Hello,

We sell low-priced toys to two large retail chains, which reopen our prices every year. For the next season they want a mini foldable quadcopter drone with a camera, 200,000 a year. It sits at the cheap end of the shelf, so every part and every minute of assembly counts.

Buyers are beginners who fly indoors and carry it in a pocket. Folded, it must fit within 60 mm square and 35 mm high. In flight it may take up 110 mm square, propellers included. It must weigh no more than 30 g. The data sheet will state a 3.7 V supply, about 6 W on average and 0.13 hours of flight per charge.

It should hold its height with the sticks released, obey our 2.4 GHz handset at 30 m, and send a live 640 × 480 picture to a phone over Wi-Fi. It charges at 5 V from our standard lead, which ends in a USB Micro-B plug.

It will hit walls and fall from 1.5 m onto hard floors, and should fly again afterwards. The arms must not fold in flight. If a propeller is caught, the motors must stop by themselves. The pilot has to see which end is the front, and each chain wants its own accent colour without painting. Our repair desk must be able to change the battery with ordinary hand tools.

Our factory is a toy moulder with hand assembly. Its moulds open straight, with no moving side cores, and the line has only bench tools.

Regards,
Purchasing

## Design

**What the pocket and the living room ask**

The 60 mm folded square rules the layout, and the fall rules the walls. I plan for 26 g in the air, so each rotor carries 6.5 g. A fall from 1.5 m brings 0.026 kg × 9.81 × 1.5 m = 0.38 J, often onto one pod. Flight loads are tiny beside that: a rotor at full throttle pulls about 0.11 N.

**Four pods round one body**

Fixed arms lose at once, since the open frame measures 65 mm over its pods before any blade is counted. The arms therefore turn on upright pivots at the body's corners, 33 mm apart, with the rotors 15.4 mm out.

Folding them in mirrored pairs would bring two pods to one side. At the same fold angle their centres would lie 4.1 mm apart, and the pods are 8.2 mm across. So all four arms turn the same way, as a pinwheel, with one pod to a side. This also lets one arm shape serve every corner.

The nose camera sets the angle. At 115 degrees the front pod passes the snout by less than 0.1 mm; at 116 it would hit. The folded frame is 51.7 mm square.

**Lift from a 42 mm propeller**

The flying limit would allow blades about 27 mm long, but the folded state doesn't. With the blades turned along the body's sides, a scaled-up blade only 1 mm longer would touch its neighbour. I stop at 20.9 mm radius, which makes 96.6 mm over the discs.

I expect 5.6 g of lift for 0.25 mN m at 20,000 rpm, both rising with the square of speed. Hover then needs 21,500 rpm and 0.29 mN m. A 6 × 14 mm coreless motor is rated at 0.30 mN m and drives the propeller directly. At 28,900 rpm, the most that the cell gives at 3.7 V through each motor's fuse, each rotor lifts 11.7 g, or 47 g in all, for 0.52 mN m. That exceeds the rating, so full throttle is for seconds only.

Average current is 1.68 A. Flying 0.13 h takes 0.218 Ah, hence a 220 mAh lithium polymer cell. Full throttle draws 3.5 A, or 16 times capacity per hour, against a 25C rating.

**A hinge that clicks and stays put**

Each arm's barrel turns on a hollow post of the lower shell, with 0.2 mm of play on the diameter and 0.2 mm along it. An ear of the upper shell traps it from above. The ends of a curved wall behind the barrel stop the arm open and folded.

Thrust runs parallel to the pivot and doesn't turn the arm. The motor's reaction does, with 0.52 mN m at full throttle and 1.2 at stall. A loose spring and ball would resist it, at the price of two more pieces per corner. Instead, the upper half of the curved wall is left free as a spring about 1 mm thick, with a nose that drops into one of two grooves in the barrel. The nose is moulded 0.25 mm deeper than the groove's floor, so it also takes up the play. I estimate at least 6 mN m to leave the open groove, which is 0.4 N at the pod.

Folding drags the wall onto the barrel, so a steep flank on that side would lock. That flank slopes 15 degrees and the other 45.

**Pods that are also legs**

The motor is pushed into the pod from below. Crush ribs grip its can with 0.04 mm of interference, a lid stops it above, and a cap closes the pod. The capped pod, with a soft foot, is the landing leg. The cap latches by a loop over a catch, so it needs neither screw nor glue.

Arms and caps have walls of about 1.05 mm. Arms, shells and belly floor are ABS. Caps and pivot rings are polypropylene, because they stretch about 3% as they snap on. The feet are TPE.

**Stacking the body**

The flight board is 25.8 mm square and the bought video board 16 mm wide. Side by side in walls of 1 mm they need 43.8 mm; with a folded pod on either side that uses up the whole 60 mm and leaves no room for gaps. I stack them: cell in the belly, video board on the deck, flight board at the seam. The body stays 28.4 mm square.

The video board gives off 0.8 W. A gap pad leads it into the flight board's copper, and air enters at the sides and leaves by vents in the hoods. Foam and a PET sheet shield the cell. A barometer under open-celled foam holds the height. Each aerial is a quarter wave at 2.4 GHz, 31 mm, tucked under the crown.

The Micro-B socket's mouth is flush with the rear wall, so the plug's grip stays outside.

**Wires through a moving joint**

Plugs would cost money and room, so the leads are soldered. Each motor's two leads rise in the cap's duct, follow the hollow web, go round a collar on the post and enter the body through a fork. There the upper shell squeezes them from 0.45 to 0.35 mm, so folding moves the slack in the web and spares the solder.

**Moulds that open straight**

At 200,000 a year every plastic piece is injection moulded, except the PET sheet, which is die cut like the pads. The camera's bore and the rear openings are split at the seam, so neither shell needs a side core. The belly floor is notched under its hooks, so that steel can reach the barbs. The arm is drawn along both its bores, which keeps them parallel. The propeller parts along its blades' camber lines.

Colour comes from the pellets. Snap-on pivot rings and the front propellers carry the accent; the rear propellers are black, which shows the heading.

**Bench order and repair**

Motor, cap and foot go into each arm first. The lower shell then takes the video board, camera, arms and flight board from above, and the motor leads are soldered. Cell and belly floor come from below, and the cell's leads are soldered last. The upper shell closes everything with four screws from below, through the pivot posts. Rings and propellers follow.

To change the cell, the repair desk removes the four screws, lifts the top, unsolders two leads and presses the floor's hooks free through two slots.

**Check against the brief**

- Folded size: met, 51.7 mm square and 29 mm high against 60 and 35, once the blades are turned along the sides by hand.
- Flying size: met, 96.6 mm square against 110.
- Mass: met. My goal is 24 g, but the parts add up to about 26 g, against 30 allowed; to be weighed.
- Supply and power: met on paper, 3.7 V × 1.68 A = 6.2 W.
- Flight time: missed. 0.22 Ah / 1.68 A = 0.131 h, but only by using the whole capacity, and at 7.6 times capacity per hour a cell gives less. Before release it needs a larger cell, in a deeper belly on longer legs; the motors' rated torque allows 26 g × 0.30 / 0.29 = 26.9 g in all, which leaves 0.9 g for cell, belly and legs together. The cell's size has to be worked out within that, and whether it buys the full 0.13 h is to be tested.
- Height hold, 30 m range and picture: the parts are provided; to be tested.
- Charging: the socket takes the Micro-B plug, but the sill under it reaches 1 mm past its mouth, and the plug's grip must stop short of that; to be tested with the standard lead. If the grip hits the sill, the sill has to be cut back. The folded rear pod blocks the socket, so that arm must be swung out.
- Wall hits and the fall from 1.5 m: to be tested.
- Arms staying open: 6 mN m estimated against 1.2; to be tested, with the spring wall's life.
- Caught propeller: to be tested. At full throttle a blocked motor draws 1.0 A more than a free one, but the extra current shrinks with the throttle, until the cell's voltage no longer shows it. So the controller switches each motor off for 0.2 ms, 50 times a second, and reads the voltage that the motor makes by turning. If a started motor makes none, the controller stops all four, at every throttle. In case it fails and leaves a blocked motor at full voltage, each motor has a resettable fuse on the flight board. That stops only the one motor. It holds 0.75 A, against 0.45 A in hover but 0.79 A in the seconds of full throttle, more from a fresh cell, and trips at 1.5 A, against 3.7 V / (1.9 + 0.15) ohm = 1.8 A when blocked. That margin is gone when the cell is down to 1.5 A × 2.05 ohm = 3.1 V, or when the blocked winding is about 56 K hotter and has risen to 2.32 ohm; from there on the fuse may not trip. The fuse must trip before the winding burns, yet never in flight on the warm board; both are to be tested. A fuse that trips lower would also hold less, so before release each motor needs a current cut-off that works without the controller; it isn't in the model yet.
- Front and accent colour: met without paint.
- Battery change: met, with a screwdriver and a soldering iron.
- Moulds: no side cores, but the two nicks in the lower shell's front wall, 0.2 mm deep, and the noses on the upper shell's spring walls, 0.25 mm, have to spring off the steel; to be tested.
- Bench tools: enough for the snaps, presses, glue, screws and wires. The flight board's surface-mounted parts need reflow soldering, so it has to come with them fitted.
- Price: not costed. The hand soldering is the labour to watch.

Three margins are thin. The motors hover almost at their rated torque, a blocked motor may soon draw too little to trip its fuse, and the folded front pod clears the camera's snout by less than the pivot's own play, so the two may rub. The snout ends 1 mm ahead of the lens and has to be shortened. The hover torque rests on my estimate of the propeller, so it and the motors' heat over a whole flight have to be measured; if either is too high, the propeller or motor must change.

The larger cell isn't in the model yet: it still has the 220 mAh one, with the belly and legs drawn for it.

design.py (build123d, millimetres) builds the pieces and their assembly, and ends with product, the parts list, where each made piece names the folder of its shop programs. Part 1 of 2:

FILE: design.py
"""Mini foldable quadcopter: four arms fold as a pinwheel round a square body with a nose camera."""
import functools
import math

from build123d import *


# ---- Moulding
WALL = 0.9  # of the shells
LINK_WALL = 1.05  # of arms, caps and belly floor, which take the knocks
DRAFT = 0.6
SHUT_OFF = 3.5  # draft where steel shuts on steel
PLAY = 0.1
CATCH_PLAY = 0.2  # along a catch, so that it still drops in when both pieces stray
BLEND, ROOT_R = 0.3, 0.5  # in inside corners, and at the roots that bend in a crash

# ---- Axes. A corner's own frame has its origin on the pivot and +X along the open arm.
PIVOT = 16.5  # from the middle, in x and y
ARM_LENGTH = 15.4
FOLD = 115  # anticlockwise from above
CORNERS = {"front left": 225, "front right": 315, "rear right": 45, "rear left": 135}
HANDS = (1, -1, 1, -1)  # of the corners' rotors; 1 turns anticlockwise
BLADE_ANGLE = 41

# ---- Levels above the floor
FLOOR_Z, CHIN_Z, BELLY_Z, LUG_Z, FLANGE_Z, DECK_Z, SEAM_Z = 0.6, 2.4, 3.4, 10.2, 10.4, 11.4, 14.7
RIM_Z = SEAM_Z + PLAY
LEDGE_Z, EAVE_Z, REAR_LEDGE_Z, CROWN_Z, PEAK_Z = 16.2, 17.1, 18, 21.6, 22.2
EAR_Z, NECK_Z, EAR_TOP, RING_TOP = 18.4, 19.3, 20, 20.4
ARM_Z, ARM_TOP = DECK_Z + PLAY, EAR_Z - PLAY

# ---- Body
BODY = 28.4
BELLY_W, BELLY_L, BELLY_R = 22, 28, 1.4
CHIN_Y, FLOOR_EDGE_R = -9.8, 1.2
# One eighth of the canopy's outline, (outward, sideways), from the middle of a side to the diagonal
CROWN = [(7.5, 0), (10.1, 5.3), (8.8, 8.8)]
EAVE = [(12, 0), (14.5, 9.7), (17.6, 17.6)]
REAR_LEDGE_W, SILL_W, SILL_OUT = 23, 15, 15.2
HOOD_W, HOOD_OUT, HOOD_TOP = 8.3, 14.5, 17.7
PANEL_W, PANEL_DEPTH, LAMP_TOP, INTAKE_SILL = 4.4, 0.3, 15.3, 12
NICK_X, NICK_W, NICK_Z, NICK_DEPTH, BAND_Z = 8, 1.2, 11.8, 0.2, 12.6
VENT_X, VENT_W, VENT_L = 12.7, 1.0, 2.8
NOSE_W, NOSE_OUT, NOSE_TOP = 7.5, 14.9, 18.3
BEZEL_R, BEZEL_OUT, SNOUT_R, SNOUT_OUT, LENS_BORE_R = 3.5, 15.5, 2.8, 17.6, 1.9
CAMERA_Z = SEAM_Z + PLAY / 2

# ---- Pivot
BARREL_R, BORE_R = 4.2, 3.15
SOCKET_R, SOCKET_OUT = BARREL_R + PLAY, 5.35  # the curved stop wall of both shells
LUG_R, LUG_NECK_W, LUG_NECK_L = SOCKET_OUT, 6, 6.5
BAND_R, BAND_END = 5.8, 3.2  # the band round the lower stop wall
POST_R, POST_TOP = BORE_R - PLAY, 16.4
COLLAR_R, COLLAR_BORE_R, COLLAR_TOP = 2.5, 1.55, 18.1  # keeps the motor's leads off the screw boss
EAR_R, NECK_W, NECK_L, RING_R = 3.85, 4, 5.7, 5.2
RING_BORE_R = 4.1  # leaves a wall thick enough to fill
RING_BARB_W, RING_BARB_R, RING_BARB_TOP = 2, 3.55, 18.95
GUSSET_END, GUSSET_TOP = 10.2, 13.6
BOSS_R, PILOT_D, PILOT_TOP = 1.45, 1.1, 19
SCREW_D, SCREW_L, SCREW_HEAD_D, SCREW_HEAD_H, SCREW_HOLE_D, SCREW_Z = 1.4, 5, 2.7, 1.15, 1.7, 13.5
DETENT_ANGLE, DETENT_ROOT, DETENT_TIP, DETENT_FLAT = 306, 204, 3.65, 0.3
DETENT_RAMP, DETENT_BACK = 15, 45  # flanks toward the spring wall's root and its end; folding drags the wall onto the barrel, so a steep ramp would lock
DETENT_PRELOAD, DETENT_CREST = 0.25, (15.2, 16.4)  # the nose is drawn free, so far into the groove's floor
MOTOR_LEAD_D = 0.45
WIRE_SLOT_W, WIRE_SILL_Z, WIRE_RIM_Z, WIRE_RIM_ANGLES = 2.4, 16.5, 17.6, (42, 190)
WIRE_GRIP_Z, WIRE_GRIP_GAP, FORK_TOP = 17.7, MOTOR_LEAD_D - 0.1, 18.25
LEAD_IN = 0.3

# ---- Arm and pod
WEB_W = 5
POD_R, POD_TOP_R, POD_SEAM_Z, POD_TOP = 4.1, 4.0, 15.3, 23.1
WINDOW_ANGLE, WINDOW_Z, SHAFT_HOLE_R = 54, 19.1, 1.2
CONE_Z, TIP_Z, TIP_R, CONE_CURVE = 6.2, 2.3, 1.8, 11
RIB_W, RIB_OUT, RIB_Z, DUCT_W, TONGUE_W = 3.1, 5.1, 6.3, 1.0, 2.7
LOOP_ANGLE, LOOP_R, LOOP_IN_R, LOOP_TOP = 58, 5.2, 4.2, 18.3
LOOP_FOOT_Z, LOOP_ROOT_Z = 12.3, 13.2
CATCH_W, CATCH_OUT, CATCH_Z = 2.2, 4.8, 16.9
SEAT_RIB_W, SEAT_RIB_IN = 1.1, 2.1
KEY_X, KEY_R = 8.3, 0.5  # keys in the web that locate the cap's tongue
FOOT_R, FOOT_HOLE_D, CAP_FLOOR_Z = 1.2, 1.6, 3.7
FOOT_HEAD_R, FOOT_TOP = 1.15, 5  # barb inside the cap

# ---- Motor: coreless, size 614, with a 0.8 shaft
MOTOR_D, MOTOR_L, SHAFT_D, SHAFT_OUT = 6, 14, 0.8, 5
MOTOR_TOP = POD_TOP - 1
MOTOR_Z = MOTOR_TOP - MOTOR_L
SEAT_Z = MOTOR_Z - CATCH_PLAY  # a long motor must not hold the cap open
MOTOR_BORE_R = MOTOR_D / 2 + 0.02
GRIP_RIB_R, GRIP_RIB_IN, GRIP_RIB_L = 0.4, MOTOR_D / 2 - 0.02, 4  # crush ribs in the cap and in the pod's closed collar; the cage stays clear of the can

# ---- Propeller
HUB_Z, HUB_TOP, HUB_R, HUB_NECK_R, HUB_BORE_D, BLADE_Z = 23.6, 29, 2.05, 1.75, 0.78, 26.1
HUB_ROUND, HUB_STEP_Z, DIMPLE_R, DIMPLE_DEPTH = 1, 24.4, 0.6, 0.3
BLADE_EDGE = 0.4  # a land on both edges
# (radius, leading edge, trailing edge, rise from trailing to leading edge, camber, thickness)
BLADE = [(1, 1.1, -1.1, 2.0, 0.1, 1.1), (3, 1.5, -1.6, 2.3, 0.2, 1.1), (6, 2.2, -2.3, 2.5, 0.3, 0.95), (9, 2.8, -2.9, 2.3, 0.3, 0.85),
         (12, 3.2, -3.3, 2.0, 0.3, 0.8), (15, 3.4, -3.3, 1.7, 0.3, 0.8), (17.5, 3.0, -2.9, 1.3, 0.2, 0.8), (19.3, 2.3, -2.2, 0.9, 0.1, 0.8),
         (20.4, 1.4, -1.3, 0.5, 0.05, 0.7), (20.9, 0.5, -0.4, 0.2, 0, 0.5)]

# ---- Inside
BOARD, BOARD_T, BOARD_CHAMFER, BOARD_HOLE_D = 25.8, 0.8, 1.5, 1.4
BOARD_Z = SEAM_Z - BOARD_T
LEAD_NOTCH_W, LEAD_NOTCH_Y, RISER_Y = 16.8, -11.25, -11.8  # the cell's leads and the Wi-Fi aerial rise in front of the board
BOARD_TAB = 0.6  # over the charging socket's mouth
PEGS = [(side * 10.6, y) for side in (-1, 1) for y in (-7, 6)]
PEG_D, PEG_TOP, PILLAR_R, SLEEVE_R = 1.2, 16.2, 1.1, 1.6
CAMERA, CAMERA_L, LENS_L = 5, 2.5, 3.6
CAMERA_Y = -13
CAMERA_BACK = CAMERA_Y + CAMERA_L
CRADLE_TOP, RIBBON_W = 13.6, 4
VIDEO_W, VIDEO_L, VIDEO_T, VIDEO_Y, VIDEO_CHIP_H = 16, 15.5, 0.6, -1.5, 0.9
VIDEO_PEGS = [(-6.6, -7.8), (6.6, 4.8)]
DECK_WINDOW, CELL_LEAD_HOLE, CELL_LEAD_AT = (10, 12.5), (3.8, 2), (6.4, RISER_Y)
CELL_W, CELL_L, CELL_T, CELL_TERRACE, CELL_Y = 17, 25, 7.5, 2, 0.2  # pouch size 751723, and 2 more for its protection board
SHEET_W, SHEET_L, SHEET_T, SHEET_Y = 16.6, 22, 0.25, 1
CELL_Z = FLOOR_Z + LINK_WALL  # it lies on the belly floor, which cools it
CELL_PAD = (16, 21, 1.5)  # drawn free and squeezed by a third; it keeps the video board's heat off the cell
VIDEO_PAD = (7, 7, 1.25)  # thermal gap pad, drawn free and squeezed by a fifth
BARO_PAD, BARO_PAD_Z = (4, 4, 6), 15.2  # open-celled wind screen, drawn free; the canopy presses it lightly on the sensor
BARO = (2.5, 2, 0.95)  # BMP280
FUSE, FUSES_AT = (1.6, 3.2, 0.8), [(side * 9.3, y) for side in (-1, 1) for y in (-2.7, 1.7)]  # size 1206, between the pegs' sleeves
PAD_R = 1
VIDEO_PAD_AT, BARO_AT = (-1.5, -1.5), (-6.2, -6.6)
HOOK_W, HOOK_X, HOOK_Z, HOOK_TOP, HOOK_SLOT = 3.6, 10, DECK_Z + CATCH_PLAY, 13, (1.7, 4.2)
BARB_W, BARB_OUT, RELEASE_W, RELEASE_TOP = 2.4, 0.45, 1.2, 8.4
SPIGOT_W, SPIGOT_L, SPIGOT_TOP = 1.2, 2.4, 4.6
SWITCH_AT, SWITCH, KNOB, SWITCH_TRAVEL = (-4.4, 11.1), (6.7, 2.6, 1.4), (1.3, 2.5, 0.8), 1.5  # MSK-12C02 with the 2.5 knob
CHARGE, CHARGE_MOUTH = (7.5, 5, 2.45), (6.9, 3.5, 1.85)  # USB 2.0 Micro-B
CHARGE_AT = (4.6, (BODY - CHARGE[1]) / 2)  # its mouth is flush with the rear wall, so that the plug's grip stays outside the sill
PORTS = [(SWITCH_AT[0], 3.6, 12.4, 2), (CHARGE_AT[0], CHARGE[0] + 2 * PLAY, DECK_Z - PLAY, CHARGE[1] + LEAD_IN)]  # (x, width, sill, depth) of the openings in the rear wall
MOTOR_PAD_X, MOTOR_PAD_PITCH = -7.9, 1.8  # in a corner's frame
CELL_PADS = [(CELL_LEAD_AT[0] + side * 1.1, -6.6) for side in (-1, 1)]
VIDEO_PADS = [(6.2, y) for y in (-4.6, -3, -1.4)]
AERIAL_PAD, AERIAL_D, WIFI_X = (6.2, 11.6), 0.5, -4.9
# Each aerial is a quarter wave, 31 long, and lies under the crown, 5 above the board: the radio's along the rear and left, the Wi-Fi's along the front and right
AERIAL_WAY = [(5.9, 10.2, 17.7), (3.8, 7.2, 19.5), (-1, 5.8, 20.1), (-5.8, 6, 20.1), (-7.2, 2.5, 19.6), (-6.3, -1.5, 19.8), (-1.5, -3, 20.3)]
WIFI_WAY = [(-4.3, -10.4, 17.6), (-2, -7.4, 19.3), (2, -6, 20.1), (5.8, -5.8, 20.1), (7.2, -2.5, 19.6), (6.3, 1.3, 19.8), (-0.9, 2.2, 20.4)]

LEAN = math.tan(math.radians(DRAFT))
SHUT_LEAN = math.tan(math.radians(SHUT_OFF))
ON_BASE = (Align.CENTER, Align.CENTER, Align.MIN)
ROOM = BODY - 2 * WALL
HOOK_ROOT_X = HOOK_X - (HOOK_Z - FLOOR_Z) * LEAN
TONGUE_TOP, TONGUE_END = ARM_Z + LINK_WALL, ARM_LENGTH - BARREL_R - PLAY
GRIP_R = (SOCKET_R + SOCKET_OUT + PLAY) / 2
PIVOTS = [Rot(0, 0, angle) * Pos(PIVOT * math.sqrt(2), 0, 0) for angle in CORNERS.values()]


def polar(radius, angle):
    return radius * math.cos(math.radians(angle)), radius * math.sin(math.radians(angle))


def turned(profile, x=0):
    """The solid of an (r, z) outline turned about an upright axis at x."""
    with BuildPart() as part:
        with BuildSketch(Plane.XZ):
            Polygon(*[(x + r, z) for r, z in profile], align=None)
        revolve(axis=Axis((x, 0, 0), (0, 0, 1)))
    return part.part


def drafted(width, length, z_wide, z_narrow, at=(0, 0), draft=DRAFT, radius=0):
    """A block that has its size at z_wide and narrows toward z_narrow."""
    less = abs(z_narrow - z_wide) * math.tan(math.radians(draft))
    with BuildPart() as part:
        for z, inset in ((z_wide, 0), (z_narrow, less)):
            with BuildSketch(Plane.XY.offset(z)), Locations(at):
                if radius:
                    RectangleRounded(width - 2 * inset, length - 2 * inset, radius - inset)
                else:
                    Rectangle(width - 2 * inset, length - 2 * inset)
        loft(ruled=True)
    return part.part


def sector(angle, z, grow=0):
    """The plan at z of a wedge about +X, with both sides moved out by grow."""
    apex, reach = Vector(-grow / math.sin(math.radians(angle / 2)), 0), 2 * POD_R
    with BuildSketch(Plane.XY.offset(z)) as sketch:
        Polygon(apex, apex + Vector(polar(reach, -angle / 2)), apex + Vector(polar(reach, angle / 2)), align=None)
    return sketch.sketch


def rims(part, z, radius):
    """The round edges of one radius at one level."""
    return [edge for edge in part.edges().filter_by(GeomType.CIRCLE) if abs(edge.arc_center.Z - z) + abs(edge.radius - radius) < PLAY / 10]


def arm_sweep(z, margin=0):
    """The plan of all that the web passes over between its two stops."""
    half, reach = WEB_W / 2 + margin, 2 * SOCKET_OUT
    open_side, folded_side = Vector(0, -half), Vector(polar(half, FOLD + 90))
    with BuildSketch(Plane.XY.offset(z)) as sketch:
        Polygon(open_side, open_side + Vector(reach, 0), polar(reach * 1.5, FOLD / 2), folded_side + Vector(polar(reach, FOLD)), folded_side, align=None)
    return sketch.sketch


def stop_wall(z0, z1, margin=0):
    """The curved wall behind a barrel, before its bore is cut."""
    with BuildPart() as wall:
        add(turned([(0, z0), (SOCKET_OUT, z0), (SOCKET_OUT - (z1 - z0) * LEAN, z1), (0, z1)]))
        add(drafted(NECK_L, NECK_W + 2 * PLAY, z0, z1, at=(-NECK_L / 2, 0)))
        loft([arm_sweep(z0, margin), arm_sweep(z1, margin + (z1 - z0) * LEAN)], ruled=True, mode=Mode.SUBTRACT)
    return wall.part


def detent_vee(tip, z):
    """A wedge that points at the pivot from +X, with its ramp toward -Y and its steep back toward +Y."""
    start, end = Vector(tip, -DETENT_FLAT / 2), Vector(tip, DETENT_FLAT / 2)
    ramp, back = start + Vector(polar(2.1, DETENT_RAMP - 90)), end + Vector(polar(1.2, 90 - DETENT_BACK))
    with BuildSketch(Plane.XY.offset(z)) as sketch:
        Polygon(start, ramp, back, end, align=None)
    return sketch.sketch


def bezel_half(side):
    """The half of the camera's bezel above (1) or below (-1) the seam."""
    inner = ROOM / 2 + WALL / 2
    with BuildPart() as bezel:
        with BuildSketch(Plane.XY.offset(CAMERA_Z)):
            Polygon((0, -inner), (BEZEL_R, -inner), (BEZEL_R, LEAD_IN - BEZEL_OUT), (BEZEL_R - LEAD_IN, -BEZEL_OUT), (SNOUT_R, -BEZEL_OUT),
                    (SNOUT_R, LEAD_IN - SNOUT_OUT), (SNOUT_R - LEAD_IN, -SNOUT_OUT), (0, -SNOUT_OUT), align=None)
        revolve(axis=Axis((0, 0, CAMERA_Z), (0, 1, 0)))
        split(bisect_by=Plane.XY.offset(CAMERA_Z + side * PLAY / 2), keep=Keep.TOP if side > 0 else Keep.BOTTOM)
    return bezel.part


def lens_bore():
    with BuildPart() as bore:
        with BuildSketch(Plane.XZ.offset(ROOM / 2 - WALL)), Locations((0, CAMERA_Z)):
            Circle(LENS_BORE_R)
        extrude(amount=SNOUT_OUT)
    return bore.part


# ---------------------------------------------------------------- Body

@functools.cache
def make_lower_shell():
    rise = SEAM_Z - DECK_Z
    hollow_r = POST_R - WALL
    with BuildPart() as room:
        add(drafted(ROOM - 2 * PLAY, ROOM - 2 * PLAY, SEAM_Z, DECK_Z))
        with Locations(*PIVOTS):
            add(turned([(0, DECK_Z), (SOCKET_OUT + PLAY, DECK_Z), (SOCKET_OUT + PLAY - rise * LEAN, SEAM_Z), (0, SEAM_Z)]), mode=Mode.SUBTRACT)
        fillet(room.edges().group_by(Axis.Z)[0], BLEND)
    with BuildPart() as bay:
        add(drafted(BELLY_W - 2 * WALL, BELLY_L - 2 * WALL, BELLY_Z, FLANGE_Z, radius=BELLY_R - WALL))
        fillet(bay.edges().group_by(Axis.Z)[-1], BLEND)
    with BuildPart() as gusset:
        with BuildSketch(Plane.XZ):
            Polygon((-SOCKET_OUT, DECK_Z), (-SOCKET_OUT, GUSSET_TOP), (-GUSSET_END, DECK_Z + LEAD_IN), (-GUSSET_END, DECK_Z), align=None)
        extrude(amount=LINK_WALL, both=True)
        add(drafted(2 * GUSSET_END, LINK_WALL, DECK_Z, GUSSET_TOP), mode=Mode.INTERSECT)
    with BuildPart() as band:
        add(turned([(0, BAND_Z), (BAND_R, BAND_Z), (BAND_R - (SEAM_Z - BAND_Z) * LEAN, SEAM_Z), (0, SEAM_Z)]))
        split(bisect_by=Plane.XZ.offset(BAND_END))
    with BuildPart() as fork:  # the motor's two leads are pressed into it before they are soldered
        add(drafted(WALL + PLAY / 2, WIRE_SLOT_W - 3 * PLAY, SEAM_Z, FORK_TOP, at=(-GRIP_R, 0), radius=BLEND))
        add(drafted(3, 2 * MOTOR_LEAD_D + 3 * PLAY, FORK_TOP, WIRE_GRIP_Z, at=(-GRIP_R, 0), draft=15), mode=Mode.SUBTRACT)
    with BuildPart() as shell:
        # Flange, tray and belly box
        add(drafted(BODY, BODY, DECK_Z, FLANGE_Z, draft=0))
        add(drafted(BODY, BODY, DECK_Z, SEAM_Z))
        add(drafted(BELLY_W + 2 * PLAY, BELLY_L + 2 * PLAY, FLANGE_Z, BELLY_Z, radius=BELLY_R))
        add(drafted(SILL_W, SILL_OUT, DECK_Z, FLANGE_Z, at=(0, SILL_OUT / 2), draft=0, radius=1))
        add(bezel_half(-1))
        # Lugs with their stop walls
        with BuildSketch(Plane.XY.offset(LUG_Z)), Locations(*PIVOTS):
            Circle(LUG_R)
            Rectangle(LUG_NECK_L, LUG_NECK_W, align=(Align.MAX, Align.CENTER))
        extrude(amount=DECK_Z - LUG_Z)
        add(bay.part, mode=Mode.SUBTRACT)
        with Locations(*PIVOTS):
            add(stop_wall(DECK_Z, SEAM_Z))
            add(band.part)
            add(turned([(0, DECK_Z), (SOCKET_R, DECK_Z), (SOCKET_R + rise * LEAN, SEAM_Z), (0, SEAM_Z)]), mode=Mode.SUBTRACT)
        add(room.part, mode=Mode.SUBTRACT)
        add(lens_bore(), mode=Mode.SUBTRACT)
        # Hollow posts that the arms turn on, with the screws' seats. The leads go round the collar, and a rib bars the side on which folding would stretch them
        top_r = POST_R - (POST_TOP - DECK_Z) * LEAN
        with Locations(*PIVOTS):
            add(turned([(0, DECK_Z), (POST_R, DECK_Z), (top_r, POST_TOP - LEAD_IN), (top_r - LEAD_IN, POST_TOP), (COLLAR_R, POST_TOP), (COLLAR_R - PLAY / 5, COLLAR_TOP),
                        (COLLAR_BORE_R + LEAD_IN, COLLAR_TOP), (COLLAR_BORE_R + PLAY / 2, COLLAR_TOP - LEAD_IN), (COLLAR_BORE_R, SEAM_Z), (0, SEAM_Z)]))
            add(drafted(WALL, WALL, POST_TOP - LEAD_IN, WIRE_GRIP_Z, at=(0, -COLLAR_R)))
            add(turned([(0, LUG_Z), (hollow_r, LUG_Z), (hollow_r - PLAY, SCREW_Z), (SCREW_HOLE_D / 2, SCREW_Z), (SCREW_HOLE_D / 2, SEAM_Z), (0, SEAM_Z)]), mode=Mode.SUBTRACT)
        # Gussets behind the lugs, and forks under the ears' necks
        with Locations(*PIVOTS):
            add(gusset.part)
            add(fork.part)
        # Pillars and pegs for both boards
        tip = PEG_D / 2 - LEAD_IN
        with Locations(*PEGS):
            add(turned([(0, DECK_Z), (PILLAR_R + PLAY, DECK_Z), (PILLAR_R, BOARD_Z), (PEG_D / 2, BOARD_Z), (PEG_D / 2, PEG_TOP - LEAD_IN), (tip, PEG_TOP), (0, PEG_TOP)]))
        with Locations(*VIDEO_PEGS):
            add(turned([(0, DECK_Z), (PEG_D / 2, DECK_Z), (PEG_D / 2, DECK_Z + 1), (tip, DECK_Z + 1 + LEAD_IN), (0, DECK_Z + 1 + LEAD_IN)]))
        fillet(rims(shell, DECK_Z, POST_R) + rims(shell, DECK_Z, PILLAR_R + PLAY) + rims(shell, SCREW_Z, hollow_r - PLAY), BLEND)
        # Cradle of the camera
        side, back = CAMERA / 2 + PLAY, CAMERA_BACK + PLAY
        with BuildSketch(Plane.XY.offset(DECK_Z)):
            Polygon((side, -ROOM / 2), (side + WALL, -ROOM / 2), (side + WALL, back + WALL), (RIBBON_W / 2 + PLAY, back + WALL), (RIBBON_W / 2 + PLAY, back), (side, back), align=None)
            mirror(about=Plane.YZ)
        extrude(amount=CRADLE_TOP - DECK_Z)
        # Openings in the deck: an air gap between the video board and the sheet under it, and ways for the cell's leads and the floor's hooks
        with BuildSketch(Plane.XY.offset(FLANGE_Z - BLEND)):
            with Locations((0, VIDEO_Y)):
                RectangleRounded(*DECK_WINDOW, 1)
            with Locations(CELL_LEAD_AT):
                RectangleRounded(*CELL_LEAD_HOLE, 0.5)
            with GridLocations(2 * HOOK_X + PLAY - HOOK_SLOT[0], 0, 2, 1):
                Rectangle(*HOOK_SLOT)
        extrude(amount=DECK_Z - FLANGE_Z + BLEND, mode=Mode.SUBTRACT)
        # Slots through which a screwdriver presses the floor's hooks free; the barbs are twice as wide, and ride over them
        with GridLocations(BELLY_W - WALL, 0, 2, 1):
            add(drafted(2 * WALL, RELEASE_W, BELLY_Z, RELEASE_TOP), mode=Mode.SUBTRACT)
        # Openings for the switch and the charging plug
        for x, width, sill, depth in PORTS:
            add(drafted(width + 2 * PLAY, 2 * depth, SEAM_Z, sill, at=(x, BODY / 2), draft=1), mode=Mode.SUBTRACT)
        # An intake under each side hood lets air across the video board
        with GridLocations(BODY, 0, 2, 1):
            add(drafted(3, PANEL_W - 2 * PLAY, SEAM_Z, INTAKE_SILL), mode=Mode.SUBTRACT)
        # Two nicks in the front wall
        with Locations((0, -BODY / 2, NICK_Z)), GridLocations(2 * NICK_X, 0, 2, 1):
            Box(NICK_W, 2 * NICK_DEPTH, BAND_Z - NICK_Z, align=ON_BASE, mode=Mode.SUBTRACT)
    return shell.part


def star(eighth, z, inset=0):
    """The canopy's outline at z, mirrored and repeated from one eighth."""
    half = [(u - inset, min(v, u - inset)) for u, v in eighth]
    quarter = half + [(v, u) for u, v in half[-2:0:-1]]
    with BuildSketch(Plane.XY.offset(z)) as sketch:
        Polygon(*[Vector(point).rotate(Axis.Z, turn) for turn in (0, 90, 180, 270) for point in quarter], align=None)
    return sketch.sketch


@functools.cache
def canopy(wall=0):
    """The faceted top with its ledges and three hoods: its outside, or the room that lies a wall further in."""
    width, slope_in, under = BODY - PLAY - 2 * wall, 0.7 * wall, RIM_Z - wall
    with BuildPart() as body:
        extrude(star(EAVE, under, wall), amount=EAVE_Z - wall / 2 - under, dir=(0, 0, 1))
        loft([star(EAVE, EAVE_Z - wall / 2, wall), star(CROWN, CROWN_Z - wall, slope_in)], ruled=True)
        loft([star(CROWN, CROWN_Z - wall, slope_in), Vertex(0, 0, PEAK_Z - wall)], ruled=True)
        add(drafted(2 * BODY, 2 * BODY, under, LEDGE_Z - wall, draft=0))
        add(drafted(REAR_LEDGE_W, BODY / 2, under, REAR_LEDGE_Z - wall, at=(0, BODY / 2), draft=0))
        add(drafted(width, width, under, PEAK_Z + 1), mode=Mode.INTERSECT)
        hood_out, nose_out = width / 2 - PLAY if wall else HOOD_OUT, NOSE_OUT - wall
        add(drafted(2 * hood_out, HOOD_W - 2 * wall, under, HOOD_TOP - wall))
        add(drafted(NOSE_W - 2 * wall + PLAY, nose_out, under, NOSE_TOP - wall, at=(0, -nose_out / 2)))
    return body.part


@functools.cache
def make_upper_shell():
    height, hole_r = EAR_Z - RIM_Z, BOARD_HOLE_D / 2
    with BuildPart() as room:
        add(canopy(WALL))
        with Locations(*PIVOTS):
            add(turned([(0, RIM_Z - WALL), (SOCKET_OUT + PLAY, RIM_Z - WALL), (SOCKET_OUT + 2 * PLAY, PEAK_Z), (0, PEAK_Z)]), mode=Mode.SUBTRACT)
        with Locations(*PEGS):  # sleeves over the pegs hold the flight board down
            add(turned([(hole_r + LEAD_IN, RIM_Z), (SLEEVE_R, RIM_Z), (SLEEVE_R + PLAY, PEAK_Z), (hole_r - PLAY, PEAK_Z), (hole_r, RIM_Z + LEAD_IN)]), mode=Mode.SUBTRACT)
    with BuildPart() as nose:  # its crest presses the barrel on the post; the slope below leads it in, and that above lets it spring off the core
        low, high = DETENT_CREST
        loft([detent_vee(EAR_R + PLAY / 2, ARM_TOP), detent_vee(DETENT_TIP, high), detent_vee(DETENT_TIP + (high - low) * LEAN, low), detent_vee(DETENT_TIP + LEAD_IN, RIM_Z)], ruled=True)
    with BuildPart() as root:  # rounds the spring wall's top into the neck
        with BuildSketch(Plane.YZ), Locations((-NECK_W / 2 - ROOT_R, ARM_TOP + ROOT_R)):
            Rectangle(ROOT_R, ROOT_R, align=(Align.MIN, Align.MAX))
            Circle(ROOT_R, mode=Mode.SUBTRACT)
        extrude(amount=-SOCKET_OUT)
        add(turned([(SOCKET_R, ARM_TOP), (RING_R, ARM_TOP), (RING_R, NECK_Z), (SOCKET_R, NECK_Z)]), mode=Mode.INTERSECT)
    with BuildPart() as shell:
        add(canopy())
        add(bezel_half(1))
        add(room.part, mode=Mode.SUBTRACT)
        add(lens_bore(), mode=Mode.SUBTRACT)
        with Locations(*PIVOTS):
            # Seat of the ring, the spring wall, and the ear on its neck
            add(turned([(0, ARM_TOP), (RING_R + PLAY / 2, ARM_TOP), (RING_R + PLAY, PEAK_Z), (0, PEAK_Z)]), mode=Mode.SUBTRACT)
            add(stop_wall(RIM_Z, ARM_TOP, margin=PLAY))
            add(drafted(NECK_L - PLAY, NECK_W, ARM_TOP, NECK_Z, at=((PLAY - NECK_L) / 2, 0), draft=0))
            add(turned([(0, RIM_Z), (SOCKET_R + height * LEAN, RIM_Z), (SOCKET_R, EAR_Z), (0, EAR_Z)]), mode=Mode.SUBTRACT)
            add(root.part)
            add(drafted(3, WIRE_SLOT_W, RIM_Z, EAR_Z, at=(-SOCKET_R - 0.5, 0)), mode=Mode.SUBTRACT)  # way for the motor's leads
            add(drafted(WALL, 2 * MOTOR_LEAD_D + PLAY, EAR_Z, WIRE_GRIP_Z + WIRE_GRIP_GAP, at=(-GRIP_R, 0), draft=15))  # pad that squeezes them in the fork
            add(turned([(0, EAR_Z), (EAR_R, EAR_Z), (EAR_R, EAR_TOP - PLAY), (EAR_R - PLAY, EAR_TOP), (0, EAR_TOP)]))
            # Screw boss
            add(turned([(0, SEAM_Z), (BOSS_R - PLAY / 2, SEAM_Z), (BOSS_R, EAR_Z), (0, EAR_Z)]))
            add(turned([(0, SEAM_Z), (SCREW_D / 2, SEAM_Z), (PILOT_D / 2, SEAM_Z + LEAD_IN), (PILOT_D / 2, PILOT_TOP), (0, PILOT_TOP)]), mode=Mode.SUBTRACT)
        fillet(rims(shell, EAR_Z, BOSS_R), BLEND)
        # Noses of the detents, and pockets under the ears for the rings' barbs
        with Locations(*PIVOTS):
            with Locations(Rot(0, 0, DETENT_ANGLE)):
                add(nose.part)
            with PolarLocations(RING_BARB_R - 2 * PLAY + WALL / 2, 2, start_angle=90):
                add(drafted(WALL, RING_BARB_W + 2 * PLAY, EAR_Z, RING_BARB_TOP + CATCH_PLAY), mode=Mode.SUBTRACT)
        # Each side hood has a sunk panel, a lamp window under it and a vent on top
        with PolarLocations(0, 2):
            add(drafted(2, PANEL_W, HOOD_TOP, RIM_Z, at=(HOOD_OUT - PANEL_DEPTH + 1, 0), draft=0), mode=Mode.SUBTRACT)
            add(drafted(3, PANEL_W - 2 * PLAY, RIM_Z, LAMP_TOP, at=(BODY / 2, 0), draft=0), mode=Mode.SUBTRACT)
            add(drafted(VENT_W, VENT_L, HOOD_TOP, LEDGE_Z, at=(VENT_X, 0), draft=0), mode=Mode.SUBTRACT)
        # Tabs close the rear openings down to the board
        for (x, width, _, _), thickness in zip(PORTS, (WALL, (BODY - BOARD) / 2 - BOARD_TAB - 2 * PLAY)):
            add(drafted(width - 2 * PLAY, thickness, RIM_Z, BOARD_Z + PLAY, at=(x, (BODY - PLAY - thickness) / 2), draft=0))
    return shell.part


def floor_body(wall=0, top=BELLY_Z):
    """The belly floor with its sloping chin: its outside, or the room a wall further in."""
    chin = Plane((0, CHIN_Y, FLOOR_Z), z_dir=(0, CHIN_Z - FLOOR_Z, BELLY_L / 2 + CHIN_Y))
    with BuildPart() as body:
        with BuildSketch(Plane.XY.offset(FLOOR_Z + wall)):
            RectangleRounded(BELLY_W - 2 * wall, BELLY_L - 2 * wall, BELLY_R - wall)
        extrude(amount=top - FLOOR_Z - wall)
        fillet(body.edges().group_by(Axis.Z)[0], max(FLOOR_EDGE_R - wall, BLEND))
        split(bisect_by=chin.offset(wall), keep=Keep.TOP)
    return body.part


def barb_window():
    """The way by which the mould reaches the underside of a hook's barb."""
    reach = 4
    with BuildPart() as window:
        add(drafted(2 * reach, BARB_W + PLAY + 2 * (HOOK_Z - FLOOR_Z) * SHUT_LEAN, FLOOR_Z, HOOK_Z, at=(HOOK_ROOT_X, 0), draft=SHUT_OFF))
        add(drafted(2 * reach, 2 * HOOK_W, FLOOR_Z, HOOK_Z, at=(HOOK_ROOT_X + reach, 0)), mode=Mode.INTERSECT)
    return window.part


@functools.cache
def make_belly_floor():
    inner_x, root_z = HOOK_ROOT_X - LINK_WALL, FLOOR_Z + LINK_WALL
    with BuildPart() as hook:
        with BuildSketch(Plane.XZ) as stem:
            Polygon((inner_x - 1, FLOOR_Z), (HOOK_ROOT_X, FLOOR_Z), (HOOK_X, HOOK_Z), (HOOK_X - PLAY, HOOK_TOP), (HOOK_X - LINK_WALL + PLAY / 2, HOOK_TOP),
                    (inner_x, root_z), (inner_x - 1, root_z), align=None)
            fillet(stem.vertices().sort_by_distance((inner_x, root_z))[0], ROOT_R)
        extrude(amount=HOOK_W, both=True)
        add(drafted(2 * BELLY_W, HOOK_W + 2 * PLAY, FLOOR_Z, HOOK_TOP), mode=Mode.INTERSECT)
        with BuildSketch(Plane.XZ):
            Polygon((HOOK_X - LEAD_IN, HOOK_Z), (HOOK_X + BARB_OUT, HOOK_Z), (HOOK_X + BARB_OUT, HOOK_Z + LEAD_IN), (HOOK_X - PLAY, HOOK_TOP), (HOOK_X - LEAD_IN, HOOK_TOP), align=None)
        extrude(amount=BARB_W / 2, both=True)
    with BuildPart() as spigots:  # they centre it in the corners of the belly box
        with GridLocations(BELLY_W - 2 * WALL - SPIGOT_W - PLAY, BELLY_L - 2 * WALL - SPIGOT_L - PLAY, 2, 2):
            add(drafted(SPIGOT_W, SPIGOT_L, FLOOR_Z, SPIGOT_TOP, radius=0.45))
        add(floor_body(LINK_WALL / 2, 2 * BELLY_Z), mode=Mode.INTERSECT)
    with BuildPart() as floor:
        add(floor_body())
        add(floor_body(LINK_WALL, 2 * BELLY_Z), mode=Mode.SUBTRACT)
        add(spigots.part)
        with PolarLocations(0, 2):
            add(barb_window(), mode=Mode.SUBTRACT)
            add(hook.part)
    return floor.part


def ring_notch(grow=0):
    """By it the ring sits astride the ear's neck and its rounded root."""
    return drafted(RING_R, NECK_W + 2 * (LEAD_IN + PLAY + grow), EAR_Z, NECK_Z, at=(-RING_R, 0), draft=18)


@functools.cache
def make_pivot_ring():
    """It springs oval over the ear, until its two barbs drop into the pockets underneath: a strain of 3.3%, where PP bears 6."""
    with BuildPart() as barbs:
        pad_r, back_r = EAR_R + PLAY / 2, RING_BORE_R + LEAD_IN
        add(turned([(EAR_R, EAR_Z), (back_r, EAR_Z), (back_r, EAR_TOP - LEAD_IN), (pad_r, EAR_TOP - LEAD_IN), (pad_r, RING_BARB_TOP), (RING_BARB_R, RING_BARB_TOP),
                    (RING_BARB_R, EAR_Z + LEAD_IN)]))
        Box(RING_BARB_W, 2 * RING_R, RING_TOP, align=ON_BASE, mode=Mode.INTERSECT)
    with BuildPart() as ring:
        with BuildSketch(Plane.XZ) as section, Locations((RING_BORE_R, EAR_Z)):
            Rectangle(RING_R - RING_BORE_R, RING_TOP - EAR_Z, align=(Align.MIN, Align.MIN))
            fillet(section.vertices().group_by(Axis.X)[-1].sort_by(Axis.Y)[-1], LEAD_IN)
        revolve(axis=Axis.Z)
        add(barbs.part)
        add(ring_notch(), mode=Mode.SUBTRACT)
    return ring.part


# ---------------------------------------------------------------- Arm

def wire_channel():
    """The hollow of the web, open below."""
    start, end, ceiling = BARREL_R - PLAY / 2, ARM_LENGTH - POD_R, ARM_TOP - LINK_WALL
    with BuildPart() as channel:
        with BuildSketch(Plane.XZ):
            Polygon((start, ARM_Z), (end + 1, ARM_Z), (end + 1, POD_SEAM_Z), (end, POD_SEAM_Z), (end - PLAY, ceiling), (start + 2 * PLAY, ceiling), (start + PLAY, WIRE_SILL_Z), align=None)
        extrude(amount=WEB_W, both=True)
        with BuildSketch(Plane.YZ) as section, Locations((0, ARM_Z)):
            Trapezoid(WEB_W - 2 * LINK_WALL, ceiling - ARM_Z, 90 - DRAFT, align=(Align.CENTER, Align.MIN))
            fillet(section.vertices().group_by(Axis.Y)[-1], BLEND)
        extrude(amount=ARM_LENGTH, mode=Mode.INTERSECT)
    return channel.part


def cap_room():
    """The room that the web leaves for the pod cap."""
    top_r = POD_R + PLAY / 2
    return turned([(0, ARM_Z), (top_r + (POD_SEAM_Z - ARM_Z) * SHUT_LEAN, ARM_Z), (top_r, POD_SEAM_Z), (0, POD_SEAM_Z)], ARM_LENGTH)


def cage_windows():
    """Four windows round the top of the pod, in which the motor's can shows. They narrow inward, so that each post holds the lid by a neck 1.4 wide."""
    sill_r, height = GRIP_RIB_IN - PLAY / 2, POD_TOP - WINDOW_Z
    with BuildPart() as window:
        loft([sector(WINDOW_ANGLE, WINDOW_Z), sector(WINDOW_ANGLE, POD_TOP, height * SHUT_LEAN)], ruled=True)
        split(bisect_by=Plane.YZ.offset(SHAFT_HOLE_R))
    with BuildPart() as windows:
        with Locations((ARM_LENGTH, 0)), PolarLocations(0, 4, start_angle=45):
            add(window.part)
        add(turned([(0, WINDOW_Z), (sill_r, WINDOW_Z), (sill_r - height * SHUT_LEAN, POD_TOP), (0, POD_TOP)], ARM_LENGTH), mode=Mode.SUBTRACT)
    return windows.part


@functools.cache
def make_arm():
    sill_r, mouth_r = BORE_R - (WIRE_SILL_Z - ARM_Z) * LEAN, MOTOR_BORE_R + (MOTOR_TOP - POD_SEAM_Z) * LEAN
    groove_r = DETENT_TIP + DETENT_PRELOAD
    with BuildPart() as catch:
        add(turned([(0, POD_SEAM_Z), (POD_R - 2 * PLAY, POD_SEAM_Z), (CATCH_OUT, CATCH_Z - LEAD_IN), (CATCH_OUT, CATCH_Z), (0, CATCH_Z)], ARM_LENGTH))
        add(drafted(POD_R, CATCH_W, POD_SEAM_Z, CATCH_Z, at=(ARM_LENGTH + POD_R, 0), draft=0), mode=Mode.INTERSECT)
    with BuildPart() as groove:
        loft([detent_vee(groove_r + (DETENT_CREST[1] - z) * LEAN, z) for z in (SEAM_Z - LEAD_IN, ARM_TOP)], ruled=True)
    with BuildPart() as arm:
        # Barrel, web and pod
        add(turned([(0, ARM_Z), (BARREL_R, ARM_Z), (BARREL_R - (ARM_TOP - ARM_Z) * LEAN, ARM_TOP), (0, ARM_TOP)]))
        add(drafted(ARM_LENGTH, WEB_W, ARM_Z, ARM_TOP, at=(ARM_LENGTH / 2, 0)))
        fillet([edge for edge in arm.edges() if edge.length > WEB_W and abs(abs(edge.center().Y) - WEB_W / 2) < PLAY and 0 < edge.center().X < BARREL_R], ROOT_R)
        add(cap_room(), mode=Mode.SUBTRACT)
        add(turned([(0, POD_SEAM_Z), (POD_R, POD_SEAM_Z), (POD_TOP_R, POD_TOP - LEAD_IN), (POD_TOP_R - LEAD_IN, POD_TOP), (0, POD_TOP)], ARM_LENGTH))
        add(catch.part)  # for the cap's loop
        # Bearing bore, motor bore and windows
        add(turned([(0, ARM_Z), (BORE_R + 2 * PLAY, ARM_Z), (BORE_R, ARM_Z + LEAD_IN), (sill_r, WIRE_SILL_Z), (BORE_R, ARM_TOP), (0, ARM_TOP)]), mode=Mode.SUBTRACT)
        add(turned([(0, POD_SEAM_Z), (mouth_r + 2 * PLAY, POD_SEAM_Z), (mouth_r, POD_SEAM_Z + LEAD_IN), (MOTOR_BORE_R, MOTOR_TOP),
                    (SHAFT_HOLE_R, MOTOR_TOP), (SHAFT_HOLE_R, POD_TOP), (0, POD_TOP)], ARM_LENGTH), mode=Mode.SUBTRACT)
        add(cage_windows(), mode=Mode.SUBTRACT)
        # A crush rib under each window grips the can
        with Locations((ARM_LENGTH, 0)), PolarLocations(GRIP_RIB_IN + GRIP_RIB_R, 4, start_angle=45):
            add(turned([(0, POD_SEAM_Z + LEAD_IN), (GRIP_RIB_R - 2 * PLAY, POD_SEAM_Z + LEAD_IN), (GRIP_RIB_R, POD_SEAM_Z + 1), (GRIP_RIB_R, WINDOW_Z), (0, WINDOW_Z)]))
        # Way of the leads: channel, notch into the barrel, and a low rim that passes under them as the arm folds
        add(wire_channel(), mode=Mode.SUBTRACT)
        add(drafted(2, WIRE_SLOT_W, ARM_TOP, WIRE_SILL_Z, at=(BARREL_R + 2 * PLAY - 1, 0), draft=0), mode=Mode.SUBTRACT)
        with Locations((KEY_X, 0)), GridLocations(0, WEB_W - 2 * LINK_WALL, 1, 2):
            add(turned([(0, ARM_Z), (KEY_R - PLAY, ARM_Z), (KEY_R, ARM_Z + LEAD_IN), (KEY_R + PLAY, ARM_TOP - LINK_WALL), (0, ARM_TOP - LINK_WALL)]))
        first, last = WIRE_RIM_ANGLES
        with BuildSketch(Plane.XY.offset(WIRE_RIM_Z)):
            Polygon((0, 0), *[polar(2 * BARREL_R, angle) for angle in (first, (first + last) / 2, last)], align=None)
        extrude(amount=ARM_TOP - WIRE_RIM_Z, mode=Mode.SUBTRACT)
        # Grooves of the detent, open and folded
        with Locations(*[Rot(0, 0, DETENT_ANGLE - turn) for turn in (0, FOLD)]):
            add(groove.part, mode=Mode.SUBTRACT)
    return arm.part


def loop_inside(radius=LOOP_IN_R):
    """The cone on which the inside of the latch loop lies, rounded where the legs take root."""
    with BuildPart() as cone:
        add(turned([(0, LOOP_ROOT_Z), (radius, LOOP_ROOT_Z), (radius + (LOOP_TOP - LOOP_ROOT_Z) * SHUT_LEAN, LOOP_TOP), (0, LOOP_TOP)]))
        fillet(rims(cone, LOOP_ROOT_Z, radius), ROOT_R)
    return cone.part


def loop_relief(radius=LOOP_IN_R):
    """The gap in the cap's wall behind the loop, which frees its legs so that they can spring."""
    with BuildPart() as relief:
        loft([sector(LOOP_ANGLE, LOOP_ROOT_Z, 2 * PLAY), sector(LOOP_ANGLE, LOOP_TOP, 3 * PLAY)], ruled=True)
        add(loop_inside(radius), mode=Mode.INTERSECT)
    return relief.part


def cap_hollow():
    """The inside of the pod cap with the duct for the leads."""
    mouth_r = MOTOR_BORE_R + (POD_SEAM_Z - CONE_Z) * LEAN
    duct_out = RIB_OUT - LINK_WALL
    with BuildPart() as duct:
        with BuildSketch(Plane.XZ):
            Polygon((0, CONE_Z), (0, POD_SEAM_Z), (-duct_out - PLAY, POD_SEAM_Z), (-duct_out, RIB_Z + WALL + PLAY), (-TIP_R - WALL, CONE_Z), align=None)
        extrude(amount=DUCT_W, both=True)
        add(drafted(4 * RIB_OUT, DUCT_W + 2 * PLAY, POD_SEAM_Z, CONE_Z), mode=Mode.INTERSECT)
    with BuildPart() as hollow:
        add(turned([(0, CAP_FLOOR_Z), (TIP_R, CAP_FLOOR_Z), (MOTOR_BORE_R, CONE_Z + PLAY), (mouth_r, POD_SEAM_Z - LEAD_IN), (mouth_r + 2 * PLAY, POD_SEAM_Z), (0, POD_SEAM_Z)]))
        add(duct.part)
    return hollow.part


@functools.cache
def make_pod_cap():
    """The loop springs 0.36 over the catch on legs 3.9 long: a strain of 3%, where PP bears 6."""
    with BuildPart() as loop:
        add(turned([(0, LOOP_FOOT_Z), (POD_R - PLAY, LOOP_FOOT_Z), (LOOP_R - PLAY / 2, LOOP_ROOT_Z + LEAD_IN), (LOOP_R, CATCH_Z), (LOOP_R, LOOP_TOP), (0, LOOP_TOP)]))
        extrude(sector(LOOP_ANGLE, LOOP_FOOT_Z), amount=LOOP_TOP - LOOP_FOOT_Z, mode=Mode.INTERSECT)
        add(loop_inside(), mode=Mode.SUBTRACT)
        add(drafted(2 * LOOP_R, CATCH_W + 2 * PLAY, LOOP_FOOT_Z, CATCH_Z + CATCH_PLAY, at=(LOOP_R, 0), draft=0), mode=Mode.SUBTRACT)
    with BuildPart() as cap:
        with BuildSketch(Plane.XZ):
            with BuildLine():
                shoulder = (POD_R - (TONGUE_TOP - CONE_Z) * LEAN, CONE_Z)
                RadiusArc((TIP_R, TIP_Z), shoulder, -CONE_CURVE)
                Polyline(shoulder, (POD_R, TONGUE_TOP), (POD_R, POD_SEAM_Z), (0, POD_SEAM_Z), (0, TIP_Z), (TIP_R, TIP_Z))
            make_face()
        revolve(axis=Axis.Z)
        add(loop_relief(), mode=Mode.SUBTRACT)
        add(loop.part)
        # Rib over the duct, and the tongue that closes the web and ends above the lug
        add(drafted(RIB_OUT, RIB_W, DECK_Z, RIB_Z, at=(-RIB_OUT / 2, 0)))
        add(drafted(RIB_OUT, TONGUE_W, DECK_Z, ARM_Z, at=(-RIB_OUT / 2, 0), draft=0))
        add(drafted(TONGUE_END, TONGUE_W, ARM_Z, TONGUE_TOP, at=(-TONGUE_END / 2, 0), draft=0))
        with Locations((KEY_X - ARM_LENGTH, 0, ARM_Z)), GridLocations(0, WEB_W - 2 * LINK_WALL, 1, 2):
            Cylinder(KEY_R + PLAY / 2, LINK_WALL, align=ON_BASE, mode=Mode.SUBTRACT)
        add(cap_hollow(), mode=Mode.SUBTRACT)
        # Three ribs that back the motor up and centre it
        with BuildPart(mode=Mode.PRIVATE) as ribs:
            with PolarLocations(0, 3):
                add(drafted(2, SEAT_RIB_W, CAP_FLOOR_Z, SEAT_Z, at=(SEAT_RIB_IN + 1, 0)))
            add(turned([(0, CAP_FLOOR_Z), (TIP_R + LEAD_IN, CAP_FLOOR_Z), (POD_R - 0.6, CONE_Z), (POD_R - 0.6, SEAT_Z), (0, SEAT_Z)]), mode=Mode.INTERSECT)
        add(ribs.part)
        with Locations((0, 0, SEAT_Z)), PolarLocations(GRIP_RIB_IN + GRIP_RIB_R, 3):
            add(turned([(0, 0), (GRIP_RIB_R, 0), (GRIP_RIB_R, GRIP_RIB_L - 1), (GRIP_RIB_R - 2 * PLAY, GRIP_RIB_L), (0, GRIP_RIB_L)]))
        with Locations((0, 0, TIP_Z)):
            Cylinder(FOOT_HOLE_D / 2, CAP_FLOOR_Z - TIP_Z, align=ON_BASE, mode=Mode.SUBTRACT)
    return cap.part


@functools.cache
def make_foot():
    stem_r, head_z = FOOT_HOLE_D / 2, CAP_FLOOR_Z + CATCH_PLAY
    with BuildPart() as foot:
        with BuildSketch(Plane.XZ):
            with BuildLine():
                RadiusArc((0, 0), (FOOT_R, FOOT_R), -FOOT_R)
                Polyline((FOOT_R, FOOT_R), (FOOT_R, TIP_Z), (stem_r, TIP_Z), (stem_r, head_z), (FOOT_HEAD_R, head_z), (FOOT_HEAD_R, head_z + LEAD_IN),
                         (stem_r - 2 * PLAY, FOOT_TOP), (0, FOOT_TOP), (0, 0))
            make_face()
        revolve(axis=Axis.Z)
    return foot.part


# ---------------------------------------------------------------- Propeller

def camber_line(row, hand):
    """Trailing edge, middle and leading edge of a blade's section, as (y, z); hand 1 turns anticlockwise."""
    _, lead, trail, rise, camber, _ = row
    return (hand * trail, BLADE_Z - rise / 2), (hand * (lead + trail) / 2, BLADE_Z + camber), (hand * lead, BLADE_Z + rise / 2)


def blade_section(row, hand):
    radius, lead, trail, rise, camber, thickness = row
    back, face = [], []
    for step in range(7):
        u = -math.cos(step * math.pi / 6)  # from the trailing edge, -1, to the leading edge, 1
        y, z = hand * (lead + trail + u * (lead - trail)) / 2, BLADE_Z + u * rise / 2 + (1 - u * u) * camber
        half = (BLADE_EDGE + (thickness - BLADE_EDGE) * (1 - u ** 8)) / 2
        back.append((y, z + half))
        face.append((y, z - half))
    with BuildSketch(Plane.YZ.offset(radius)) as section:
        with BuildLine():
            Spline(*back)
            Line(back[-1], face[-1])
            Spline(*face[::-1])
            Line(face[0], back[0])
        make_face()
    return section.sketch


def under_blades(hand, rows, reach):
    """All that lies under the parting, which follows both blades' camber lines and winds round the hub between them."""
    with BuildPart() as under:
        for side, row in [(-1, row) for row in rows[::-1]] + [(1, row) for row in rows]:
            line = camber_line(row, side * hand)[::side * hand]
            with BuildSketch(Plane.YZ.offset(side * row[0])):
                with BuildLine():
                    Spline(*line)
                    Polyline(line[-1], (reach, line[-1][1]), (reach, HUB_Z - reach), (-reach, HUB_Z - reach), (-reach, line[0][1]), line[0])
                make_face()
        loft(ruled=True)
    return under.part


@functools.cache
def blades(hand):
    with BuildPart() as blade:
        loft([blade_section(row, hand) for row in BLADE])
    with BuildPart() as pair, PolarLocations(0, 2):
        add(blade.part)
    return pair.part

def hub_head():
    with BuildPart() as head:
        with Locations((0, 0, HUB_Z)):
            Cylinder(HUB_R, HUB_TOP - HUB_Z, rotation=(0, 0, 90), align=ON_BASE)
        fillet(head.edges().sort_by(Axis.Z)[-1], HUB_ROUND)
    return head.part


def hub_neck():
    with BuildPart() as neck:
        for radius, z in ((HUB_NECK_R, HUB_STEP_Z), (HUB_NECK_R - PLAY, HUB_Z)):
            with Locations((0, 0, z)):
                Cylinder(radius, HUB_TOP - HUB_ROUND - z, rotation=(0, 0, 90), align=ON_BASE)
    return neck.part


def shaft_bore():
    """Blind, so that the shaft's end stops the hub clear of the pod."""
    bore_r, end = HUB_BORE_D / 2, MOTOR_TOP + SHAFT_OUT
    return turned([(0, HUB_Z), (bore_r + LEAD_IN, HUB_Z), (bore_r, HUB_Z + LEAD_IN), (bore_r, end), (0, end)])


def hub_dimple():
    return turned([(0, HUB_TOP - DIMPLE_DEPTH), (DIMPLE_R - PLAY, HUB_TOP - DIMPLE_DEPTH), (DIMPLE_R, HUB_TOP), (0, HUB_TOP)])


@functools.cache
def propeller(hand):
    with BuildPart() as prop:
        add(hub_head())
        add(under_blades(hand, BLADE[:2], 2 * HUB_R), mode=Mode.SUBTRACT)
        add(hub_neck())
        add(blades(hand))
        add([shaft_bore(), hub_dimple()], mode=Mode.SUBTRACT)
    return prop.part


def make_propeller_ccw():
    return propeller(1)


def make_propeller_cw():
    return propeller(-1)


# ---------------------------------------------------------------- Board, sheet and pads

def board_outline():
    with BuildSketch() as outline:
        Rectangle(BOARD, BOARD)
        chamfer(outline.vertices(), BOARD_CHAMFER)
        with Locations((0, -BOARD / 2)):
            RectangleRounded(CAMERA + 1, 2 * (BOARD / 2 + CAMERA_BACK + LEAD_IN), 0.6, mode=Mode.SUBTRACT)
            RectangleRounded(LEAD_NOTCH_W, 2 * (BOARD / 2 + LEAD_NOTCH_Y), 0.6, mode=Mode.SUBTRACT)
        with Locations((CHARGE_AT[0], BOARD / 2)):
            Rectangle(CHARGE[0], 2 * BOARD_TAB)
        fillet([corner for corner in outline.vertices() if abs(corner.Y - BOARD / 2) < PLAY and abs(corner.X - CHARGE_AT[0]) < CHARGE[0] / 2 + PLAY], 0.5)
    return outline.sketch


@functools.cache
def make_flight_board():
    with BuildPart() as board:
        extrude(board_outline(), amount=BOARD_T)
        with Locations(*PEGS):
            Hole(BOARD_HOLE_D / 2)
    return board.part


def pad(width, length, thickness):
    with BuildPart() as sheet:
        with BuildSketch():
            RectangleRounded(width, length, PAD_R)
        extrude(amount=thickness)
    return sheet.part


def make_insulating_sheet():
    return pad(SHEET_W, SHEET_L, SHEET_T)


def make_cell_pad():
    return pad(*CELL_PAD)


def make_video_pad():
    return pad(*VIDEO_PAD)


def make_barometer_foam():
    return pad(*BARO_PAD)


# ---------------------------------------------------------------- Bought parts

def make_motor_can():
    """Steel can with its end cap, and the magnet on the tube that holds both sintered bushes; z = 0 is the end cap's face."""
    r, bore, top = MOTOR_D / 2, SHAFT_D / 2 + 0.02, MOTOR_L
    return turned([(0, 0), (r - 0.2, 0), (r, 0.2), (r, top - 0.3), (r - 0.3, top), (1, top), (1, top + 0.4), (bore, top + 0.4), (bore, top - 1.2), (0.6, top - 1.2), (0.6, 5.2),
                   (bore, 5.2), (bore, 4), (2.1, 4), (2.1, top - 1), (r - 0.3, top - 1), (r - 0.3, 2.4), (0.8, 2.4), (0.8, 1), (0, 1)])


def make_motor_rotor():
    """Shaft, commutator and the cup winding that turns between magnet and can."""
    r, top = SHAFT_D / 2, MOTOR_L + SHAFT_OUT
    return turned([(0, 1.05), (0.6, 1.05), (0.6, 2.8), (2.55, 2.8), (2.55, MOTOR_L - 1.4), (2.25, MOTOR_L - 1.4), (2.25, 3.7), (r, 3.7), (r, top - 0.15), (r - 0.15, top), (0, top)])


def make_screw():
    r, head_r = SCREW_D / 2, SCREW_HEAD_D / 2
    with BuildPart() as screw:
        add(turned([(0, -SCREW_L), (0.15, -SCREW_L), (r, 1.1 - SCREW_L), (r, 0), (head_r, 0), (head_r, 0.65), (head_r - 0.4, SCREW_HEAD_H), (0, SCREW_HEAD_H)]))
        with Locations((0, 0, SCREW_HEAD_H)), PolarLocations(0, 2, angular_range=180):
            Box(1.4, 0.3, 1.2, mode=Mode.SUBTRACT)
    return screw.part


def make_cell():
    """Pouch with the terrace that carries its protection board toward -y."""
    with BuildPart() as cell:
        with Locations((0, CELL_TERRACE / 2)):
            Box(CELL_W, CELL_L - CELL_TERRACE, CELL_T, align=ON_BASE)
        fillet(cell.edges(), 1)
        with Locations((0, (CELL_TERRACE - CELL_L) / 2 + 0.5, 2.5)):
            Box(CELL_W - 1, CELL_TERRACE + 1, 3.5, align=ON_BASE)
    return cell.part


def make_camera():
    """Sensor housing and lens barrel, looking along -y."""
    with BuildPart() as camera:
        Box(CAMERA, CAMERA_L, CAMERA, align=(Align.CENTER, Align.MIN, Align.CENTER))
        with BuildSketch(Plane.XZ):
            Circle(LENS_BORE_R - PLAY / 2)
        extrude(amount=LENS_L)
        with BuildSketch(Plane.XZ.offset(LENS_L)):
            Circle(1)
        extrude(amount=-0.4, taper=45, mode=Mode.SUBTRACT)
    return camera.part


def make_video_board():
    """Wi-Fi video unit: processor with radio, memory, crystal, regulator and the socket of the camera's flat cable."""
    with BuildPart() as board:
        with BuildSketch():
            RectangleRounded(VIDEO_W, VIDEO_L, 0.8)
            with Locations(*[(x, y - VIDEO_Y) for x, y in VIDEO_PEGS]):
                Circle(BOARD_HOLE_D / 2, mode=Mode.SUBTRACT)
        extrude(amount=VIDEO_T)
        for x, y, width, length, height in ((VIDEO_PAD_AT[0], VIDEO_PAD_AT[1] - VIDEO_Y, 7, 7, VIDEO_CHIP_H), (0, -6, 7, 2.6, 0.9), (-4.5, 5.6, 4, 3, 0.6), (1, 5.6, 2.5, 2, 0.6), (5.8, -5.4, 2, 2, 0.6)):
            with Locations((x, y, VIDEO_T)):
                Box(width, length, height, align=ON_BASE)
    return board.part


def make_barometer():
    with BuildPart() as sensor:
        Box(*BARO, align=ON_BASE)
        with Locations((0.6, 0.4, BARO[2])):
            Hole(0.15, 0.3)
    return sensor.part


def make_motor_fuse():
    with BuildPart() as fuse:
        Box(*FUSE, align=ON_BASE)
    return fuse.part


def make_aerial():
    """Wire that rises from its pad and is tucked under the canopy."""
    with BuildPart() as wire:
        with BuildLine() as path:
            Spline((*AERIAL_PAD, SEAM_Z), *AERIAL_WAY, tangents=((0, 0, 1), (1, 0, 0)), tangent_scalars=(1, 1))
        with BuildSketch(Plane.XY.offset(SEAM_Z)), Locations(AERIAL_PAD):
            Circle(AERIAL_D / 2)
        sweep(path=path.line)
    return wire.part


def make_switch():
    """Body of the slide switch; it hangs under z = 0, with the knob toward +y."""
    width, length, height = SWITCH
    with BuildPart() as body:
        with Locations((0, 0, -height / 2)):
            Box(width, length, height)
            Box(KNOB[0] + SWITCH_TRAVEL + 1, length - 1, KNOB[2] + PLAY, mode=Mode.SUBTRACT)
            with Locations((0, length / 2)):
                Box(KNOB[0] + SWITCH_TRAVEL, length, KNOB[2] + PLAY, mode=Mode.SUBTRACT)
    return body.part


def make_switch_knob():
    with BuildPart() as knob:
        with Locations((0, 0, -SWITCH[2] / 2)):
            Box(KNOB[0] + 1 - PLAY, SWITCH[1] - 1 - PLAY, KNOB[2])
            Box(KNOB[0], SWITCH[1] / 2 + KNOB[1], KNOB[2], align=(Align.CENTER, Align.MIN, Align.CENTER))
    return knob.part


def make_charging_socket():
    """Micro-B shell with its tongue; it hangs under z = 0, with its mouth toward +y."""
    face = Plane.XZ.offset(-CHARGE[1] / 2)
    with BuildPart() as socket:
        for (width, depth, height), mode in ((CHARGE, Mode.ADD), (CHARGE_MOUTH, Mode.SUBTRACT)):
            with BuildSketch(face) as section, Locations((0, -CHARGE[2] / 2)):
                Rectangle(width, height)
                chamfer(section.vertices().group_by(Axis.Y)[-1], 0.75)
            extrude(amount=depth, mode=mode)
        with Locations((0, CHARGE[1] / 2 - CHARGE_MOUTH[1], -CHARGE[2] / 2 - 0.35)):
            Box(5, 2.7, 0.6, align=(Align.CENTER, Align.MIN, Align.CENTER))
    return socket.part


# ---------------------------------------------------------------- Wiring

def spot(place, x, y, z):
    return [round(v, 3) for v in (place * Pos(x, y, z)).position]


def way(place, x, y, z):
    return [round(v, 3) for v in Vector(x, y, z).normalized().rotate(Axis.Z, place.orientation.Z)]


def motor_pad(pivot, side):
    """Where a motor's lead ends on the board. The pad on the side of the rotor's hand carries VBAT, and takes the plus lead."""
    return spot(pivot, MOTOR_PAD_X, side * MOTOR_PAD_PITCH / 2, SEAM_Z)
